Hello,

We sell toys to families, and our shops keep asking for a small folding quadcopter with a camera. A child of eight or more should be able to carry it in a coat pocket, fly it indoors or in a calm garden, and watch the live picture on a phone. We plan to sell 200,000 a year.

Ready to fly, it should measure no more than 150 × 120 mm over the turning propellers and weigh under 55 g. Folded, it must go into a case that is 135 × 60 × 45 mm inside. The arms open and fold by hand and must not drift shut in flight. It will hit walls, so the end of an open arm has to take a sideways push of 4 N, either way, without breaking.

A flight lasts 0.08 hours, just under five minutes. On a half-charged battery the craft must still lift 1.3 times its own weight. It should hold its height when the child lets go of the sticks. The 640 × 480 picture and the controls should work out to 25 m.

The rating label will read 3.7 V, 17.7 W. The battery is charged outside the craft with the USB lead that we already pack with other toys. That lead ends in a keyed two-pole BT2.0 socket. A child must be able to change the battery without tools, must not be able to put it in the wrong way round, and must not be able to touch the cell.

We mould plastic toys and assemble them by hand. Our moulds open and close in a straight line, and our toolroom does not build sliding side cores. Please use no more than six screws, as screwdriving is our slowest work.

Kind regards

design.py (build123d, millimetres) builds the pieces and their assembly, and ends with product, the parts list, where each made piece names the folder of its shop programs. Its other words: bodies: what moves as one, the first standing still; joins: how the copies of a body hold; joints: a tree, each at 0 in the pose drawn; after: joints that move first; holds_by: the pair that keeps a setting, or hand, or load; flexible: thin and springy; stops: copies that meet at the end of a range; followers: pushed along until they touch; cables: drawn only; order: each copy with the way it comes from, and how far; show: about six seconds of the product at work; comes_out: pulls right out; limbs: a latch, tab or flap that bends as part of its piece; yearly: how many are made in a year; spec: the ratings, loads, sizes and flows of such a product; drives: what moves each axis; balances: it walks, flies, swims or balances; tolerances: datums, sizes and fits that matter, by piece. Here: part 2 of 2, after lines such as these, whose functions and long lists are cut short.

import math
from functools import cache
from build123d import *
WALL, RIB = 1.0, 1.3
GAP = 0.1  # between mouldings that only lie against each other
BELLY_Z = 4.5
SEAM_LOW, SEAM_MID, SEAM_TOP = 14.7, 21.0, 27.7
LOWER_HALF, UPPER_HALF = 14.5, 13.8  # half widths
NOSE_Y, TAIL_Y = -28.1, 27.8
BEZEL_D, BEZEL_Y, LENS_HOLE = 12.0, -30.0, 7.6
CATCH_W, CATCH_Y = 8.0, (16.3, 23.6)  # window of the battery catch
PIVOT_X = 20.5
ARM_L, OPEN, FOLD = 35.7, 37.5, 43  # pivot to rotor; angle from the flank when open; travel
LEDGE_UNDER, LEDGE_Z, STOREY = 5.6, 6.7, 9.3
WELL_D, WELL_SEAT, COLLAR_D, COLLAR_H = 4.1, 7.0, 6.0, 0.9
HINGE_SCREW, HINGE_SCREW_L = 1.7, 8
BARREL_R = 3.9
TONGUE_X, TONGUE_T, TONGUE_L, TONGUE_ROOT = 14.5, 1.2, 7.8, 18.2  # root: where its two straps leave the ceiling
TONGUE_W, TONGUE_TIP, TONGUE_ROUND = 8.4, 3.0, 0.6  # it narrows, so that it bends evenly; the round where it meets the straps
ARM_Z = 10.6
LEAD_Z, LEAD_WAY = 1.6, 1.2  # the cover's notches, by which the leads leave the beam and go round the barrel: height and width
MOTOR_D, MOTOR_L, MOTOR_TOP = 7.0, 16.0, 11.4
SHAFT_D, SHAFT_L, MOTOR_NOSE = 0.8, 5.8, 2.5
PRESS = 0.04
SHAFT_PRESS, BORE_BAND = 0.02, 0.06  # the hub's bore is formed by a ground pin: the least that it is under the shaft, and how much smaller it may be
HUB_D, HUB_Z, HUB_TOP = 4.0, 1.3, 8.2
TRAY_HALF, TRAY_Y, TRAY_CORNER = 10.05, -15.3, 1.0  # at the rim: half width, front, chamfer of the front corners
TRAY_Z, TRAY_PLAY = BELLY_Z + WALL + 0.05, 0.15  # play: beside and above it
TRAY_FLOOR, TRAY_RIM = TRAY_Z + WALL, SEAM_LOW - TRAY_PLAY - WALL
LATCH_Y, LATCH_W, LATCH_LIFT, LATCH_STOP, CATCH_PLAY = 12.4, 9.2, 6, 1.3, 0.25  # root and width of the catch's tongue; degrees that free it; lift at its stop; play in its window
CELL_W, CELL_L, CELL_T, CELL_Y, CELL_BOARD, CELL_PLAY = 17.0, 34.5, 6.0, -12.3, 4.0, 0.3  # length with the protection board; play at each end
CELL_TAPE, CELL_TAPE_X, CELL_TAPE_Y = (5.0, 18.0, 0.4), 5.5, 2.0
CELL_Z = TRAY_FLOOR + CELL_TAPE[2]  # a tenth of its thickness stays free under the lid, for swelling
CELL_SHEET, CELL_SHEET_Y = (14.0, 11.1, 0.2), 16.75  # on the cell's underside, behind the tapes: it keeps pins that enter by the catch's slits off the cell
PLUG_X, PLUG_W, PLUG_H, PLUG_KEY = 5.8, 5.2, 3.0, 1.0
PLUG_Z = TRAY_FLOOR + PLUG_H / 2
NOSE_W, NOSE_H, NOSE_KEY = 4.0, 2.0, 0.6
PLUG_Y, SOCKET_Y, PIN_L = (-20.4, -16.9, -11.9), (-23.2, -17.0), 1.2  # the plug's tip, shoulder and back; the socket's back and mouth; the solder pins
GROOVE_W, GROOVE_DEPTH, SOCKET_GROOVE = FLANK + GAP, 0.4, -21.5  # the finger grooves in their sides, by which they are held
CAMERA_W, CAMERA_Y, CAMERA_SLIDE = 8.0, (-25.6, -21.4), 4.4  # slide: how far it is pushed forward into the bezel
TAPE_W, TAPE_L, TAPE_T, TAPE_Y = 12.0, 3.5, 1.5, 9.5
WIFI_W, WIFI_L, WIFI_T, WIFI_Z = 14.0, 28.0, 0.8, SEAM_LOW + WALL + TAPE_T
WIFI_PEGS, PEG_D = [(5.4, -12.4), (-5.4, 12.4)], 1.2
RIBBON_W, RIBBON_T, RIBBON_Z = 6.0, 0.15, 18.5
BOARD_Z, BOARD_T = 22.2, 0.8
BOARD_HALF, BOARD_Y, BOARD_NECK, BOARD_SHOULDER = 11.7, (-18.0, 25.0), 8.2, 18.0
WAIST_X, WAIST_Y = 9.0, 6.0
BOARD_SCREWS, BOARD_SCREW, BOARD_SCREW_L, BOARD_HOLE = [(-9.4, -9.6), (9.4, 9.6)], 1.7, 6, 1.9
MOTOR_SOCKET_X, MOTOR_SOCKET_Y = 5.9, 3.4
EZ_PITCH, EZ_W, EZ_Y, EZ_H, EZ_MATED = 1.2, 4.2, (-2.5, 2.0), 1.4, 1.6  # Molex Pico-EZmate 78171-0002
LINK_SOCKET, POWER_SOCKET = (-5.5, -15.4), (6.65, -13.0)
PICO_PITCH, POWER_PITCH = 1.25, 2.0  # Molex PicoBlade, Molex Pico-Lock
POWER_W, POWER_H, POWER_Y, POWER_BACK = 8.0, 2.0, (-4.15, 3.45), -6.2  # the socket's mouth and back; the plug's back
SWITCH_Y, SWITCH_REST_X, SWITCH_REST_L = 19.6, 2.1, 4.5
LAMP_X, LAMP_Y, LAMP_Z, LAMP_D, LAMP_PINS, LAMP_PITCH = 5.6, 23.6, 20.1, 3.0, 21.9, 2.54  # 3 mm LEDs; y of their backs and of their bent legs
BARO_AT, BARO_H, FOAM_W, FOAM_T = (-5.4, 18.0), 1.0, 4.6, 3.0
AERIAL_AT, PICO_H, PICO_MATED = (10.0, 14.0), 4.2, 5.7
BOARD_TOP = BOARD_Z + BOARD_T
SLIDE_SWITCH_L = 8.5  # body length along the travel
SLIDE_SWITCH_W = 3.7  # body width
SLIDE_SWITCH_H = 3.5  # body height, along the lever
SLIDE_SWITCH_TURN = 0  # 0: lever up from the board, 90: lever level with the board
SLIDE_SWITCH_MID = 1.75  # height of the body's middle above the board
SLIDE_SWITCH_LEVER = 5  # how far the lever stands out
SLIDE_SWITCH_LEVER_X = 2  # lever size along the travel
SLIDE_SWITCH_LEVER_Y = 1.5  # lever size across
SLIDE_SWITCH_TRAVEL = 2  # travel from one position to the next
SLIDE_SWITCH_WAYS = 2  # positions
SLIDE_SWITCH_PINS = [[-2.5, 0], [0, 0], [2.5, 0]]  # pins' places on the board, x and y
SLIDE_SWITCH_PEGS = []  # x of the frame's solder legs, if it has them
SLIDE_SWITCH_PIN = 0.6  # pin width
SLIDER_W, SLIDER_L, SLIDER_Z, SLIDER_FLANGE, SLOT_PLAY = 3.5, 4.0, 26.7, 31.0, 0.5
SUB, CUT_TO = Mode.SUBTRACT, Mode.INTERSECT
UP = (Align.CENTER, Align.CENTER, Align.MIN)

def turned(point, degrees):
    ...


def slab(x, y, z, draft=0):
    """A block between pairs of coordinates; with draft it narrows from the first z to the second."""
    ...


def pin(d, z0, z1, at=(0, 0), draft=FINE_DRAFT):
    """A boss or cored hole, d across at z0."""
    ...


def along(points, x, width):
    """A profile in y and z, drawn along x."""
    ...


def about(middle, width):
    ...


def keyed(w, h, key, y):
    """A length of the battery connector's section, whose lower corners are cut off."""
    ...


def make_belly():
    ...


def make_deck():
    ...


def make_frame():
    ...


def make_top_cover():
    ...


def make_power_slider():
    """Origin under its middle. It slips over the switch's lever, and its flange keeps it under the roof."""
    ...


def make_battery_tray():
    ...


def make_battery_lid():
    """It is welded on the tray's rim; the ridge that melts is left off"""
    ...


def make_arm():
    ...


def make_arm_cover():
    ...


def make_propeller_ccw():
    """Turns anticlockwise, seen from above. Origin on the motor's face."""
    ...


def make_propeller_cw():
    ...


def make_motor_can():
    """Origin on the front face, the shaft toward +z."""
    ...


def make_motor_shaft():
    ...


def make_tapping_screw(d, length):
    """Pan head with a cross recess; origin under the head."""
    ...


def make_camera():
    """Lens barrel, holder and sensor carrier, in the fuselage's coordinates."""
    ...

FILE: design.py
def make_camera_lens():
    """The front glass: a dome in a stepped dish."""
    front, r = BEZEL_Y + GAP, LENS_HOLE / 2 - GAP - 0.35
    with BuildPart() as lens:
        with BuildSketch(Plane.XY.offset(SEAM_LOW)):
            with BuildLine():
                Polyline((0, front), (0, front + 1.4), (r, front + 1.4), (r, front + 0.1), (2.7, front + 0.35), (2.7, front + 0.5), (2.1, front + 0.7))
                RadiusArc((2.1, front + 0.7), (0, front), 3.5)
            make_face()
        revolve(axis=Axis((0, 0, SEAM_LOW), (0, 1, 0)))
    return lens.part


def make_camera_ribbon():
    with BuildPart() as ribbon:
        add(slab(about(0, RIBBON_W), (CAMERA_Y[1], -WIFI_L / 2), about(RIBBON_Z, RIBBON_T)))
    return ribbon.part


def make_wifi_board():
    """Video encoder and Wi-Fi radio, sold as a unit with the camera's socket. Origin under its middle."""
    front = -WIFI_L / 2
    with BuildPart() as board:
        Box(WIFI_W, WIFI_L, WIFI_T, align=UP)
        fillet(board.edges().filter_by(Axis.Z), 0.6)
        add([pin(PEG_D + 0.3, 0, WIFI_T, at, 0) for at in WIFI_PEGS], mode=SUB)
        add(slab(about(0, RIBBON_W + 0.8), (front, front + 3), (WIFI_T, WIFI_T + 1.1)))  # socket of the ribbon
        add(slab((-WIFI_W / 2 + 0.2, -RIBBON_W / 2 - 0.6), (front + 0.6, front + 4), (WIFI_T, WIFI_T + 1.4)))  # terminal of the link lead
        for x, y, w, length, h in ((0, -3, 6, 6, 0.9), (0, 7, 8, 8, 1.4), (5.2, -4, 2, 3.2, 0.7), (-5.2, -3, 2, 3, 1.0)):  # encoder, radio's can, crystal, regulator
            add(slab(about(x, w), about(y, length), (WIFI_T, WIFI_T + h)))
    return board.part


def make_cell():
    """Origin under the middle of the end that has the protection board."""
    with BuildPart() as cell:
        add(slab(about(0, CELL_W), (CELL_BOARD, CELL_L), (0, CELL_T)))
        fillet(cell.edges().filter_by(Axis.Y), 0.6)
        add(slab(about(0, CELL_W - 1.5), (0, CELL_BOARD), (CELL_T - 2.2, CELL_T - 0.2)))
    return cell.part


def connector_body(y, groove, back):
    """The body of the battery plug or socket, with its finger grooves, and two solder pins at its back."""
    way = 1 if back == y[1] else -1
    with BuildPart() as body:
        add(keyed(PLUG_W, PLUG_H, PLUG_KEY, y))
        add([slab(about(x, 2 * GROOVE_DEPTH), about(groove, GROOVE_W), about(PLUG_Z, PLUG_H)) for x in about(PLUG_X, PLUG_W)], mode=SUB)
        with Locations(*[(PLUG_X + x, back + way * PIN_L / 2, PLUG_Z) for x in row(2, POWER_PITCH)]):
            Cylinder(0.5, PIN_L, rotation=(90, 0, 0))
    return body.part


def make_battery_plug():
    tip, shoulder, back = PLUG_Y
    with BuildPart() as plug:
        add(keyed(NOSE_W, NOSE_H, NOSE_KEY, (tip, shoulder)))
        chamfer(plug.edges().group_by(Axis.Y)[0], 0.45)
        add(connector_body((shoulder, back), TRAY_Y + GROOVE_W / 2, back))
    return plug.part


def make_battery_socket():
    with BuildPart() as socket:
        add(connector_body(SOCKET_Y, SOCKET_GROOVE, SOCKET_Y[0]))
        add(keyed(NOSE_W + GAP, NOSE_H + GAP, NOSE_KEY, (PLUG_Y[0] - 0.2, SOCKET_Y[1])), mode=SUB)
        chamfer(socket.faces().sort_by(Axis.Y)[-1].inner_wires()[0].edges(), 0.2)
    return socket.part


def row(count, pitch):
    return [(k - (count - 1) / 2) * pitch for k in range(count)]


def pico_nose(ways, z, tight=0.0):
    """The keyed part of a Molex PicoBlade plug that enters its socket."""
    length = (ways - 1) * PICO_PITCH + 2.2 + tight
    return slab(about(0, length), about(0.25, 2.0 + tight), z) + slab(about(0, 1), (1.25, 1.65), z)


def make_pico_socket(ways):
    """Molex PicoBlade upright socket; origin on the board, in the middle of its pins."""
    with BuildPart() as socket:
        add(slab(about(0, (ways - 1) * PICO_PITCH + 3), (-1.15, 2.05), (0, PICO_H)))
        add(pico_nose(ways, (1.4, PICO_H)), mode=SUB)
        add([pin(0.32, -2.3, 0, (x, 0), 0) for x in row(ways, PICO_PITCH)])
    return socket.part


def make_pico_plug(ways):
    with BuildPart() as plug:
        add(pico_nose(ways, (1.5, PICO_H), PRESS))
        add(slab(about(0, (ways - 1) * PICO_PITCH + 3), (-1.15, 1.65), (PICO_H, PICO_MATED)))
    return plug.part


def motor_nose(top, tight=0.0):
    """The keyed outline of a Molex Pico-EZmate plug, which is pressed into its socket from above; the leads leave by its neck."""
    neck = EZ_Y[0] + 0.6
    return slab(about(0, EZ_W - 1.1 + tight), (neck, EZ_Y[1] - 0.6), (0.3, top)) + slab(about(0, 2 * EZ_PITCH), (EZ_Y[0], neck), (0.3, top))


def make_motor_socket():
    """For surface mounting; origin on the board, the leads toward -y."""
    with BuildPart() as socket:
        add(slab(about(0, EZ_W), EZ_Y, (0, EZ_H)))
        add(motor_nose(EZ_H), mode=SUB)
        add([slab(about(x, 0.3), (EZ_Y[1], EZ_Y[1] + 0.25), (0, 0.15)) for x in row(2, EZ_PITCH)])
    return socket.part


def make_motor_plug():
    with BuildPart() as plug:
        add(motor_nose(EZ_MATED, PRESS))
    return plug.part


def power_nose(depth, tight=0.0):
    """The keyed part of a Molex Pico-Lock plug that enters its socket."""
    y = (POWER_Y[0], POWER_Y[0] + depth)
    return slab(about(0, POWER_W - 2 + tight), y, about(POWER_H / 2, POWER_H - 0.6 + tight)) + slab(about(0, POWER_W - 1), y, (POWER_H / 2, POWER_H - 0.5))


def make_power_socket():
    """Molex Pico-Lock side-entry socket for surface mounting, its mouth toward -y; origin on the board."""
    with BuildPart() as socket:
        add(slab(about(0, POWER_W), POWER_Y, (0, POWER_H)))
        add(power_nose(5.6), mode=SUB)
        add([slab(about(x, 0.7), (POWER_Y[1], POWER_Y[1] + 0.5), (0, 0.2)) for x in row(2, POWER_PITCH)])
    return socket.part


def make_power_plug():
    with BuildPart() as plug:
        add(power_nose(5.5, PRESS))
        add(slab(about(0, POWER_W - 3), (POWER_BACK, POWER_Y[0]), about(POWER_H / 2, POWER_H - 0.4)))
    return plug.part


def make_slide_switch_body():
    run = SLIDE_SWITCH_TRAVEL * (SLIDE_SWITCH_WAYS - 1)
    with BuildPart() as body:
        with Locations(Location((0, 0, SLIDE_SWITCH_MID), (SLIDE_SWITCH_TURN, 0, 0))):
            Box(SLIDE_SWITCH_L - 0.4, SLIDE_SWITCH_W - 0.4, SLIDE_SWITCH_H)  # base
            with Locations((0, 0, 0.4)):
                Box(SLIDE_SWITCH_L, SLIDE_SWITCH_W, SLIDE_SWITCH_H - 0.8)  # steel frame folded round it
            with Locations((0, 0, SLIDE_SWITCH_H / 2)):
                Box(SLIDE_SWITCH_LEVER_X + run + 0.2, SLIDE_SWITCH_LEVER_Y + 0.2, 2, mode=Mode.SUBTRACT)
        with Locations(*[(x, y, -1.2) for x, y in SLIDE_SWITCH_PINS]):
            Box(SLIDE_SWITCH_PIN, 0.4, 4)
        for x in SLIDE_SWITCH_PEGS:
            with Locations((x, 0, -1)):
                Box(0.3, 1.1, 4)
    return body.part


def make_slide_switch_lever():
    with BuildPart() as lever:  # drawn at the -x end of its travel
        with Locations(Location((-SLIDE_SWITCH_TRAVEL * (SLIDE_SWITCH_WAYS - 1) / 2, 0, SLIDE_SWITCH_MID), (SLIDE_SWITCH_TURN, 0, 0))):
            with Locations((0, 0, SLIDE_SWITCH_H / 2 - 0.95)):
                Box(SLIDE_SWITCH_LEVER_X, SLIDE_SWITCH_LEVER_Y, SLIDE_SWITCH_LEVER + 0.95, align=(Align.CENTER, Align.CENTER, Align.MIN))
    return lever.part


def make_lamp():
    """A 3 mm LED that shines toward +y, its legs bent up through the flight board; origin in the middle of its back."""
    r, back, top = LAMP_D / 2, LAMP_PINS - LAMP_Y, BOARD_TOP + 0.7 - LAMP_Z
    leg = [(0, -0.25), (back - 0.25, -0.25), (back - 0.25, top), (back + 0.25, top), (back + 0.25, 0.25), (0, 0.25)]
    with BuildPart() as lamp:
        with BuildSketch():
            with BuildLine():
                Polyline((0, 5.2), (0, 0), (r + 0.4, 0), (r + 0.4, 1), (r, 1), (r, 5.2 - r))
                RadiusArc((r, 5.2 - r), (0, 5.2), -r)
            make_face()
        revolve(axis=Axis.Y)
        add([along(leg, x, 0.45) for x in row(2, LAMP_PITCH)])
    return lamp.part


def make_pressure_sensor():
    with BuildPart() as sensor:
        Box(2.0, 2.5, BARO_H, align=UP)
        add(pin(0.3, BARO_H - 0.2, BARO_H, (0, 0.6), 0), mode=SUB)
    return sensor.part


# ---------------------------------------------------------------- flight board and foam


CORNERS = {"front left": (1, -1), "front right": (-1, -1), "rear left": (1, 1), "rear right": (-1, 1)}  # side, end


def board_outline():
    """With a waist where the motors' leads rise, and a neck between the cover's rear hooks."""
    side = [(BOARD_HALF, BOARD_Y[0]), (BOARD_HALF, -WAIST_Y), (WAIST_X, -WAIST_Y), (WAIST_X, WAIST_Y), (BOARD_HALF, WAIST_Y), (BOARD_HALF, BOARD_SHOULDER), (BOARD_NECK, BOARD_SHOULDER), (BOARD_NECK, BOARD_Y[1])]
    with BuildSketch() as sketch:
        Polygon(*side, *[(-x, y) for x, y in reversed(side)], align=None)
        fillet(sketch.vertices(), 1.0)
    return sketch.sketch


def motor_socket_place(side, end):
    """A motor's leads come in on the far side of the pivot, and so its socket lies there."""
    return Location((side * MOTOR_SOCKET_X, -end * MOTOR_SOCKET_Y, BOARD_TOP), (0, 0, side * 90))


def make_flight_board():
    holes = [(at, BOARD_HOLE) for at in BOARD_SCREWS] + [(AERIAL_AT, 0.7)]
    holes += [((side * LAMP_X + x, LAMP_PINS), 0.9) for side in (1, -1) for x in row(2, LAMP_PITCH)]
    holes += [((LINK_SOCKET[0] + x, LINK_SOCKET[1]), 0.5) for x in row(4, PICO_PITCH)]
    holes += [((0, SWITCH_Y + y), 0.9) for y, _ in SLIDE_SWITCH_PINS]
    with BuildPart() as board:
        with BuildSketch():
            add(board_outline())
            for at, d in holes:
                with Locations(at):
                    Circle(d / 2, mode=SUB)
        extrude(amount=BOARD_T)
    return board.part


def foam_pad(w, length, thickness):
    with BuildPart() as pad:
        with BuildSketch():
            RectangleRounded(w, length, 0.5)
        extrude(amount=thickness)
    return pad.part


def make_foam_tape():
    return foam_pad(TAPE_W, TAPE_L, TAPE_T)


def make_cell_tape():
    return foam_pad(*CELL_TAPE)


def make_cell_sheet():
    """Stiff glass-epoxy, cut like the foam pads."""
    return foam_pad(*CELL_SHEET)


def make_sensor_foam():
    """Open-celled: it lets air reach the pressure sensor and keeps draughts and light off it."""
    return foam_pad(FOAM_W, FOAM_W, FOAM_T)


# ---------------------------------------------------------------- places


def arm_place(side, end):
    return Location((side * PIVOT_X, 0, ARM_Z + STOREY * (end > 0)), (0, 0, end * (90 - side * OPEN)))


def motor_place(side, end):
    return arm_place(side, end) * Location((ARM_L, 0, MOTOR_TOP))


def xyz(place, *point):
    return [round(v, 2) for v in (place * Location(point)).position]


# ---------------------------------------------------------------- leads

LEAD_D, MOTOR_LEAD_D, POWER_LEAD_D, COAX_D = 0.6, 0.7, 1.1, 1.1  # AWG 30, 28 and 24, thin-walled; the aerial's coaxial lead


def motor_lead(name, pole):
    """From the end cap up the duct, along the beam, round the outside of the barrel, in past the detent and up to the plug.
    The waves in the beam hold the 3.3 mm that folding winds onto the barrel."""
    side, end = CORNERS[name]
    place, out = arm_place(side, end), -side * end
    turn, beside, stacked, wrap = Location((0, 0, 0), place.orientation), 0.4 * pole, 0.37 * pole + LEAD_Z / 2, BARREL_R + LEAD_WAY / 2
    in_arm = [((ARM_L - 0.5, beside, MOTOR_TOP - MOTOR_L + 0.4), (0, 0, -1)), ((ARM_L - 0.5, beside, -4.8), (0, 0, -1)), ((ARM_L - 2.8, beside, -7.1), (-1, 0, 0)),
              ((ARM_L - 5.1, beside, -4.8), (0, 0, 1)), ((ARM_L - 5.1, beside, -1.2), (0, 0, 1)), ((ARM_L - 8.3, beside, 2.1), (-1, 0, 0)), ((20.1, beside, -2.3), (-1, 0, 0)),
              ((12.8, beside, 2.1), (-1, 0, 0)), ((7.4, beside, stacked), (-1, 0, -0.1))]
    in_arm += [((*turned((wrap, 0), out * angle), stacked), (*turned((0, out), out * angle), 0)) for angle in (34, 90)]
    z, past, y = place.position.Z + stacked, -end * wrap + 0.4 * pole, -end * MOTOR_SOCKET_Y + pole * EZ_PITCH / 2
    mouth, level, bend = MOTOR_SOCKET_X - EZ_Y[0], BOARD_TOP + 1, 2.8
    in_body = [((side * PIVOT_X, -end * wrap, z), (-side, 0, 0)), ((side * (TONGUE_X + 0.8), past, z), (-side, 0, 0))]
    if end < 0:  # a front lead rises through the deck
        in_body += [((side * (TONGUE_X - 2), past, z + bend), (0, 0, 1)), ((side * (mouth + bend), y, level - bend), (0, 0, 1))]
    in_body += [((side * mouth, y, level), (-side, 0, 0))]
    colour = {1: ("red", "blue"), -1: ("white", "black")}[out][pole == side]
    return {"d": MOTOR_LEAD_D, "finish": f"{colour} plastic", "through": [[f"{name} arm", xyz(place, *p), xyz(turn, *way)] for p, way in in_arm] + [["fuselage", list(p), list(way)] for p, way in in_body]}


def lead(d, colour, *points, body="fuselage"):
    return {"d": d, "finish": f"{colour} plastic", "through": [[body, list(p), list(way)] for p, way in points]}


def supply_lead(x, colour):
    """Soldered square to a pin of the battery socket; up through the hatch and back to the power plug."""
    back, z, y = POWER_SOCKET[1] + POWER_BACK, BOARD_TOP + POWER_H / 2, SOCKET_Y[0] - PIN_L / 2
    return lead(POWER_LEAD_D, colour, ((PLUG_X + x, y, PLUG_Z + 0.5), (0, 0, 1)), ((POWER_SOCKET[0] + x, y, z - back + y), (0, 0, 1)), ((POWER_SOCKET[0] + x, back, z), (0, 1, 0)))


def cell_lead(x, colour):
    """From the protection board, in a slack bow across the pack's nose, to a pin of the plug."""
    front, pin_y = CELL_Y - POWER_LEAD_D / 2, PLUG_Y[2] + PIN_L / 2 + GAP
    low, high = PLUG_Z + POWER_LEAD_D / 2 * (x + 1), CELL_Z + CELL_T - 1.4 + 0.65 * x
    return lead(POWER_LEAD_D, colour, ((-7.5, front, high), (1, 0, 0)), ((-2.5, front, low + 1.3 + 0.15 * x), (1, 0.2, -0.6)), ((PLUG_X - PLUG_W / 2 - 0.4, pin_y, low), (1, 0, 0)), ((PLUG_X + x, pin_y, low), (1, 0, 0)), body="battery")


def link_lead(x, colour):
    start, z, top, bend = -5.2 + 0.6 * x, WIFI_Z + WIFI_T + 0.7, BOARD_TOP + PICO_MATED, 2.4
    x, y = LINK_SOCKET[0] + x, LINK_SOCKET[1]
    return lead(LEAD_D, colour, ((start, 0.6 - WIFI_L / 2, z), (0, -1, 0)), ((start, y - bend, z), (0, -1, 0)), ((start, y - 2 * bend, z + bend), (0, 0, 1)),
                ((x, y - 2 * bend, top), (0, 0, 1)), ((x, y - bend, top + bend), (0, 1, 0)), ((x, y, top), (0, 0, -1)))


def aerials():
    """Quarter-wave wires. The radio's runs forward under the roof. The Wi-Fi board's is a coaxial lead whose last 31 mm radiate:
    they begin ahead of that board, leave by the slot and hang down the left flank, clear of the folded arm."""
    x, y = AERIAL_AT
    z, flank = WIFI_Z + WIFI_T + COAX_D / 2, LOWER_HALF + COAX_D / 2
    return [lead(0.5, "grey", ((x, y, BOARD_TOP), (0, 0, 1)), ((x, y, SEAM_TOP), (0, 0, 1)), ((x - 3, y, SEAM_TOP + 3), (-1, 0, 0)), ((3, y - 4, SEAM_TOP + 3), (0, -1, 0)), ((3, y - 19, SEAM_TOP + 3), (0, -1, 0))),
            lead(COAX_D, "black", ((5.8, -8, z), (0, -1, 0.2)), ((6.4, -17.4, z + 1), (0.1, -1, 0)), ((10.1, -21, z + 1.2), (1, 0, 0)), ((LOWER_HALF - 0.3, -18.8, z + 1), (0.65, 0.75, -0.2)),
                 ((flank + 0.4, -14.6, 16.5), (-0.1, 0.55, -0.85)), ((flank, -13.3, 11), (0, 0, -1)), ((flank - 0.3, -14.6, 3.5), (-0.1, -0.3, -1)))]


if __name__ == "__main__":
    arm, arm_cover, can, shaft = make_arm(), make_arm_cover(), make_motor_can(), make_motor_shaft()
    cw, ccw, across_arm = make_propeller_cw(), make_propeller_ccw(), Rot(0, 0, 91)
    hinge_screw, board_screw = make_tapping_screw(HINGE_SCREW, HINGE_SCREW_L), make_tapping_screw(BOARD_SCREW, BOARD_SCREW_L)
    motor_socket, motor_plug, tape, cell_tape, lamp = make_motor_socket(), make_motor_plug(), make_foam_tape(), make_cell_tape(), make_lamp()
    assembly = Compound(children=[
        Location() * make_belly(),  # Belly-1
        Location() * make_deck(),  # Deck-1
        Location() * make_frame(),  # Frame-1
        Location() * make_top_cover(),  # Top cover-1
        *[Location((side * PIVOT_X, 0, WELL_SEAT), (180, 0, 0)) * hinge_screw for side in (1, -1)],  # Hinge screw
        *[arm_place(*corner) * arm for corner in CORNERS.values()],  # Arm
        *[arm_place(*corner) * arm_cover for corner in CORNERS.values()],  # Arm cover
        *[motor_place(*corner) * can for corner in CORNERS.values()],  # Motor can
        *[motor_place(*corner) * shaft for corner in CORNERS.values()],  # Motor shaft
        *[motor_place(side, -side) * across_arm * cw for side in (1, -1)],  # Propeller CW
        *[motor_place(side, side) * across_arm * ccw for side in (-1, 1)],  # Propeller CCW
        Location() * make_camera(),  # Camera-1
        Location() * make_camera_lens(),  # Camera lens-1
        Location() * make_camera_ribbon(),  # Camera ribbon-1
        Location((0, 0, WIFI_Z)) * make_wifi_board(),  # Wi-Fi board-1
        *[Location((0, end * TAPE_Y, SEAM_LOW + WALL)) * tape for end in (1, -1)],  # Foam tape
        Location((0, 0, BOARD_Z)) * make_flight_board(),  # Flight board-1
        *[Location((*at, BOARD_TOP)) * board_screw for at in BOARD_SCREWS],  # Board screw
        *[motor_socket_place(*corner) * motor_socket for corner in CORNERS.values()],  # Motor socket
        *[motor_socket_place(*corner) * motor_plug for corner in CORNERS.values()],  # Motor plug
        Location((*LINK_SOCKET, BOARD_TOP)) * make_pico_socket(4),  # Link socket-1
        Location((*LINK_SOCKET, BOARD_TOP)) * make_pico_plug(4),  # Link plug-1
        Location((*POWER_SOCKET, BOARD_TOP)) * make_power_socket(),  # Power socket-1
        Location((*POWER_SOCKET, BOARD_TOP)) * make_power_plug(),  # Power plug-1
        Location((LAMP_X, LAMP_Y, LAMP_Z)) * lamp,  # Red lamp-1
        Location((-LAMP_X, LAMP_Y, LAMP_Z)) * lamp,  # Green lamp-1
        Location((*BARO_AT, BOARD_TOP)) * make_pressure_sensor(),  # Pressure sensor-1
        Location((*BARO_AT, BOARD_TOP + BARO_H)) * make_sensor_foam(),  # Sensor foam-1
        Location((0, SWITCH_Y, BOARD_TOP), (0, 0, 90)) * make_slide_switch_body(),  # Switch body-1
        Location((0, SWITCH_Y, BOARD_TOP), (0, 0, 90)) * make_slide_switch_lever(),  # Switch lever-1
        Location((0, SWITCH_Y - SLIDE_SWITCH_TRAVEL / 2, SLIDER_Z)) * make_power_slider(),  # Power slider-1
        Location() * make_battery_socket(),  # Battery socket-1
        Location() * make_battery_tray(),  # Battery tray-1
        Location() * make_battery_plug(),  # Battery plug-1
        *[Location((side * CELL_TAPE_X, CELL_TAPE_Y, TRAY_FLOOR)) * cell_tape for side in (1, -1)],  # Cell tape
        Location((0, CELL_SHEET_Y, CELL_Z - CELL_SHEET[2])) * make_cell_sheet(),  # Cell sheet-1
        Location((0, CELL_Y, CELL_Z)) * make_cell(),  # Cell-1
        Location() * make_battery_lid(),  # Battery lid-1
    ])

ARMS = [(k, name, side, end) for k, (name, (side, end)) in enumerate(CORNERS.items(), 1)]
PROPELLERS = {1: "Propeller CW-1", 2: "Propeller CCW-1", 3: "Propeller CCW-2", 4: "Propeller CW-2"}
STRAP_BEND = TONGUE_ROOT - 1  # where the straps of a detent bend
LAMPS = ["Red lamp-1", "Green lamp-1"]
FLOORS = {-1: "Belly-1", 1: "Deck-1"}  # what the front and the rear arms stand on
CEILINGS = {-1: ("Deck-1", SEAM_LOW), 1: ("Frame-1", SEAM_LOW + STOREY)}  # what their detent springs hang from
MOTOR = "coreless motor 7 x 16, shaft 0.8, 3.7 V, 46000 rpm unloaded"  # two are brushed for each direction, told by their leads' colours
CAMERA = "camera module 640 x 480, 8 x 8, fixed focus, with ribbon"
SWITCH = "slide switch SPDT, 8.5 x 3.7, 2 mm travel, lever 5"
ABOVE = {"from": [0, 0, 1], "travel": 40}


def moulded(folder, material="ABS"):
    return {"folder": folder, "material": material, "finish": "black plastic"}


def connector(name, grams):
    return {"bought": name, "material": "PA66, tinned brass contacts", "finish": "white plastic", "grams": grams}


def each(piece, count=4):
    return [f"{piece}-{k}" for k in range(1, count + 1)]


product = {
    "name": "Mini foldable FPV quadcopter",
    "yearly": 200000,
    "pieces": {
        "Belly": moulded("belly"),
        "Deck": moulded("deck"),
        "Frame": moulded("frame"),
        "Top cover": moulded("top_cover"),
        "Arm": moulded("arm"),
        "Arm cover": moulded("arm_cover"),
        "Battery tray": moulded("battery_tray"),
        "Battery lid": moulded("battery_lid"),
        "Power slider": moulded("power_slider"),
        "Propeller CW": moulded("propeller_cw", "PA6"),  # nylon fills a thin blade
        "Propeller CCW": moulded("propeller_ccw", "PA6"),
        "Flight board": {"folder": "flight_board", "material": "FR4", "finish": "green plastic"},
        "Foam tape": {"folder": "foam_tape", "material": "foam", "finish": "white foam"},
        "Cell tape": {"folder": "cell_tape", "material": "foam", "finish": "white foam"},
        "Cell sheet": {"folder": "cell_sheet", "material": "FR4", "finish": "green plastic"},
        "Sensor foam": {"folder": "sensor_foam", "material": "foam", "finish": "dark grey foam"},
        "Hinge screw": {"bought": f"TAPPING {HINGE_SCREW:g}x{HINGE_SCREW_L}"},
        "Board screw": {"bought": f"TAPPING {BOARD_SCREW:g}x{BOARD_SCREW_L}"},
        "Motor can": {"bought": MOTOR, "material": "steel, nickel plated", "finish": "nickel", "grams": 2.9},
        "Motor shaft": {"bought": MOTOR, "material": "stainless steel", "finish": "steel", "grams": 0.08},
        "Camera": {"bought": CAMERA, "material": "PC", "finish": "black plastic", "grams": 0.7},
        "Camera lens": {"bought": CAMERA, "material": "glass", "finish": "#1d3048 plastic", "grams": 0.1},
        "Camera ribbon": {"bought": CAMERA, "material": "copper on polyimide", "finish": "#c8801e plastic", "grams": 0.05, "flexible": True},
        "Wi-Fi board": {"bought": "Wi-Fi video module 2.4 GHz, 480p, 3.7 V 1 W", "material": "FR4", "finish": "blue plastic", "grams": 2.0},
        "Cell": {"bought": "lithium polymer pouch cell 601733, 3.7 V, 260 mAh, 25 C, with protection board", "material": "foil pouch, lithium polymer", "finish": "silver foil", "grams": 6.6},
        "Battery plug": connector("battery plug BT2.0, keyed, 2 poles, 2.0 mm pitch, 9 A", 0.2),
        "Battery socket": connector("battery socket BT2.0, keyed, 2 poles, 2.0 mm pitch, 9 A", 0.25),
        "Power socket": connector("board socket Pico-Lock 205338-0002, side entry, 2 poles, 2.0 mm pitch, 6.5 A", 0.15),
        "Power plug": connector("plug Pico-Lock, 2 poles, 2.0 mm pitch, 6.5 A", 0.1),
        "Motor socket": connector("board socket Pico-EZmate 78171-0002, 2 poles, 1.2 mm pitch, 3 A", 0.05),
        "Motor plug": connector("plug Pico-EZmate 78172-0002, 2 poles, 1.2 mm pitch, 3 A on AWG 28", 0.04),
        "Link socket": connector("board socket PicoBlade, 4 poles, 1.25 mm pitch", 0.08),
        "Link plug": connector("plug PicoBlade, 4 poles, 1.25 mm pitch", 0.07),
        **{f"{colour} lamp": {"bought": f"LED lamp 3 mm, {colour.lower()}, 2 V 10 mA, legs bent", "material": "epoxy", "finish": "clear", "grams": 0.1} for colour in ("Red", "Green")},
        "Pressure sensor": {"bought": "pressure sensor chip BMP280", "material": "steel lid on laminate", "finish": "steel", "grams": 0.01},
        "Switch body": {"bought": SWITCH, "material": "zinc steel", "finish": "zinc steel", "grams": 0.24},
        "Switch lever": {"bought": SWITCH, "material": "pom", "finish": "black plastic", "grams": 0.04},
    },
    "bodies": {
        "fuselage": ["Belly-1"],
        **{f"{name} arm": [f"Arm-{k}", f"Arm cover-{k}", f"Motor can-{k}"] for k, name, *_ in ARMS},
        **{f"{name} propeller": [f"Motor shaft-{k}", PROPELLERS[k]] for k, name, *_ in ARMS},
        "battery": ["Battery tray-1", "Battery lid-1", "Battery plug-1", *each("Cell tape", 2), "Cell sheet-1", "Cell-1"],
        "slider": ["Switch lever-1", "Power slider-1"],
    },
    "joins": [
        ["Deck-1", "Belly-1", "snap"],
        ["Top cover-1", "Frame-1", "snap"],
        *[[f"Arm cover-{k}", f"Arm-{k}", "snap"] for k, *_ in ARMS],
        *[[f"Motor can-{k}", f"Arm-{k}", "press"] for k, *_ in ARMS],
        *[[PROPELLERS[k], f"Motor shaft-{k}", "press"] for k, *_ in ARMS],
        *[[f"Motor plug-{k}", f"Motor socket-{k}", "press"] for k, *_ in ARMS],
        ["Link plug-1", "Link socket-1", "press"],
        ["Power plug-1", "Power socket-1", "press"],
        *[[part, "Flight board-1", "solder"] for part in (*each("Motor socket"), "Link socket-1", "Power socket-1", "Switch body-1", "Pressure sensor-1", *LAMPS)],
        ["Sensor foam-1", "Pressure sensor-1", "glue"],  # only its rim is sticky, and is pressed down to the board round the sensor, whose port stays open
        *[[f"Foam tape-{k}", part, "glue"] for k in (1, 2) for part in ("Deck-1", "Wi-Fi board-1")],
        *[[tape, part, "glue"] for tape in each("Cell tape", 2) for part in ("Battery tray-1", "Cell-1")],
        ["Cell sheet-1", "Cell-1", "glue"],
        ["Battery lid-1", "Battery tray-1", "weld"],
        ["Battery socket-1", "Belly-1", "glue"],  # a dab keeps it down in its slot
        ["Camera-1", "Belly-1", "glue"],  # on both ribs and round its barrel
    ],

    "joints": [
        *[{"name": f"{name} fold", "type": "hinge", "on": "fuselage", "moves": f"{name} arm", "at": xyz(arm_place(side, end), 0, 0, 0), "axis": [0, 0, side * end], "range": [0, FOLD],
           "holds_by": [CEILINGS[end][0], f"Arm-{k}"]} for k, name, side, end in ARMS],
        *[{"name": f"{name} rotor", "type": "hinge", "on": f"{name} arm", "moves": f"{name} propeller", "at": xyz(motor_place(side, end), 0, 0, 0), "axis": [0, 0, side * end]} for k, name, side, end in ARMS],
        {"name": "power", "type": "slide", "on": "fuselage", "moves": "slider", "at": [0, SWITCH_Y, BOARD_TOP + SLIDE_SWITCH_H], "axis": [0, 1, 0], "range": [0, SLIDE_SWITCH_TRAVEL], "holds_by": ["Switch body-1", "Switch lever-1"]},
        {"name": "battery", "type": "slide", "on": "fuselage", "moves": "battery", "at": [0, 0, PLUG_Z], "axis": [0, 1, 0], "range": [0, TAIL_Y - PLUG_Y[0]], "comes_out": True,
         "after": {"battery catch": LATCH_LIFT}, "holds_by": ["Battery tray-1", "Belly-1"]},
    ],
    "stops": [
        *[{"joint": f"{name} fold", "at": at, "between": [f"Arm-{k}", FLOORS[end]]} for k, name, side, end in ARMS for at in (0, FOLD)],
        {"joint": "battery", "at": 0, "between": ["Battery tray-1", "Belly-1"]},
    ],
    "limbs": [
        *[{"name": f"{name} detent", "of": CEILINGS[end][0], "at": [side * STRAP_BEND, 0, CEILINGS[end][1] + TONGUE_T / 2], "axis": [0, side, 0], "range": [0, 6],
           "box": [[side * (TONGUE_X - GAP), -TONGUE_W / 2 - GAP, CEILINGS[end][1] - TONGUE_L - GAP], [side * STRAP_BEND, TONGUE_W / 2 + GAP, CEILINGS[end][1] + TONGUE_T + GAP]]} for k, name, side, end in ARMS],
        {"name": "battery catch", "of": "Battery tray-1", "at": [0, LATCH_Y, TRAY_Z + WALL / 2], "axis": [1, 0, 0], "range": [0, LATCH_LIFT],
         "box": [[-LATCH_W / 2 - GAP, LATCH_Y, BELLY_Z - GAP], [LATCH_W / 2 + GAP, CATCH_Y[1] + GAP, TRAY_FLOOR + GAP]]},
    ],
    "followers": [{"joint": f"{name} detent", "between": [f"{name} detent", f"Arm-{k}"], "toward": -1} for k, name, side, end in ARMS],
    # A motor has 0.9 ohm and 0.77 mN m/A. At full throttle on a half-charged cell (3.7 V behind 0.12 ohm) it turns its propeller at 25000 rpm, takes 1.1 A and lifts 18 g;
    # on a full cell it would take 1.3 A and lift 21 g, but for the limit of 17.7 W. The craft hovers at 20000 rpm, on two thirds of the throttle. Peak is the controller's limit of 2 A.
    "drives": [{"joint": f"{name} rotor", "by": [f"Motor can-{k}", f"Motor shaft-{k}"], "rated": 0.0008, "peak": 0.0014, "speed": 25000 * 6} for k, name, *_ in ARMS],
    "balances": True,
    # VBAT   3.7 V, 6.5 A at most, from the cell through battery plug and socket and the two supply leads to J1, and on through the 6 A fuse F1.
    # VSYS   3.7 V, 4.8 A, from VBAT through the main transistor Q1, which the slide switch turns on; off, it cuts drives, radio and video.
    # +2V8   2.8 V, 55 mA, from VSYS through the regulator U5, for controller U1, gyro U2, pressure sensor U3, radio U4 and the two lamps in the tail.
    # Motors: 1.1 A each from VSYS, switched by Q2 to Q5 with flyback diodes, by two leads each from the 3 A sockets J2 to J5. No brakes or encoders.
    # U1 reads the voltage of VBAT, and a shunt under each transistor in every pulse. It holds a motor to 2 A and the craft to 17.7 W at any charge, and stops all four motors when one stays at its 2 A for 0.2 s (blocked, it would take 4 A).
    # The pack is charged outside the craft, by a USB lead with the same keyed socket
    # Video: 0.27 A from VSYS and a serial pair, by four leads from J6 to the Wi-Fi board, which feeds the camera through its ribbon. After a minute on the ground U1 puts it on standby, to keep it cool.
    "cables": [
        *[motor_lead(name, pole) for name in CORNERS for pole in (1, -1)],
        *[make(x, colour) for make in (cell_lead, supply_lead) for x, colour in zip(row(2, POWER_PITCH), ("red", "black"))],
        *[link_lead(x, colour) for x, colour in zip(row(4, PICO_PITCH), ("red", "black", "yellow", "white"))],
        *aerials(),
    ],
    "order": [
        *[{"group": f"{name} arm", "steps": [{"put": [f"Arm-{k}"]}, {"put": [f"Motor can-{k}", f"Motor shaft-{k}"], **ABOVE}, {"put": [f"Arm cover-{k}"], **ABOVE}]} for k, name, *_ in ARMS],
        {"group": "board", "steps": [{"put": ["Flight board-1"]}, {"put": ["Pressure sensor-1", *each("Motor socket"), "Link socket-1", "Power socket-1"], **ABOVE},
                                     {"put": ["Switch body-1", "Switch lever-1"], **ABOVE}, {"put": LAMPS, "from": [0, 0, -1], "travel": 20}, {"put": ["Sensor foam-1"], **ABOVE}]},
        {"group": "cell", "steps": [{"put": ["Cell-1"]}, {"put": ["Cell sheet-1"], "from": [0, 0, -1], "travel": 20}]},
        {"group": "battery", "steps": [{"put": ["Battery tray-1"]}, {"put": [*each("Cell tape", 2), "Battery plug-1"], **ABOVE}, {"put": ["@cell"], **ABOVE}, {"put": ["Battery lid-1"], **ABOVE}]},
        {"put": ["Belly-1"]},
        {"put": ["@front left arm"], **ABOVE},
        {"put": ["@front right arm"], **ABOVE},
        {"put": ["Deck-1"], **ABOVE},
        {"put": ["Battery socket-1"], **ABOVE},  # its leads and the power plug stay above the hatch
        {"put": each("Foam tape", 2), **ABOVE},
        {"put": ["Camera-1", "Camera lens-1", "Camera ribbon-1"], "path": [[0, CAMERA_SLIDE, 0], [0, 0, 30]]},
        {"put": ["Wi-Fi board-1"], **ABOVE},
        {"put": ["@rear left arm"], **ABOVE},
        {"put": ["@rear right arm"], **ABOVE},
        {"put": ["@board"], **ABOVE},
        {"put": each("Board screw", 2), **ABOVE},
        {"put": [*each("Motor plug"), "Link plug-1"], **ABOVE},
        {"put": ["Power plug-1"], "from": [0, -1, 0], "travel": 20},
        {"put": ["Frame-1"], **ABOVE},
        {"put": each("Hinge screw", 2), "from": [0, 0, -1], "travel": 20},
        {"put": ["Power slider-1"], **ABOVE},
        {"put": ["Top cover-1"], **ABOVE},
        {"put": ["@battery"], "from": [0, 1, 0], "travel": 50},
        {"put": list(PROPELLERS.values()), **ABOVE},
    ],
    "show": [
        {"move": {f"{name} rotor": 105 for name in CORNERS}, "seconds": 0.4},  # the blades are turned by hand to clear the fuselage
        {"move": {f"{name} fold": FOLD for name in CORNERS}, "seconds": 1.1},
        {"move": {f"{name} fold": 0 for name in CORNERS}, "seconds": 1.1},
        {"move": {"power": SLIDE_SWITCH_TRAVEL}, "light": True, "seconds": 0.4},
        {"move": {f"{name} rotor": 3600 for name in CORNERS}, "seconds": 3, "steady": True},
    ],
    "tolerances": {f"Propeller {hand}": {"features": [{"at": [0, 0, (HUB_Z + SHAFT_L) / 2], "size": [-BORE_BAND, 0]}]} for hand in ("CW", "CCW")},
    "spec": {"grams": 42, "volts": 3.7, "watts": 17.7, "run_hours": 0.08},
}
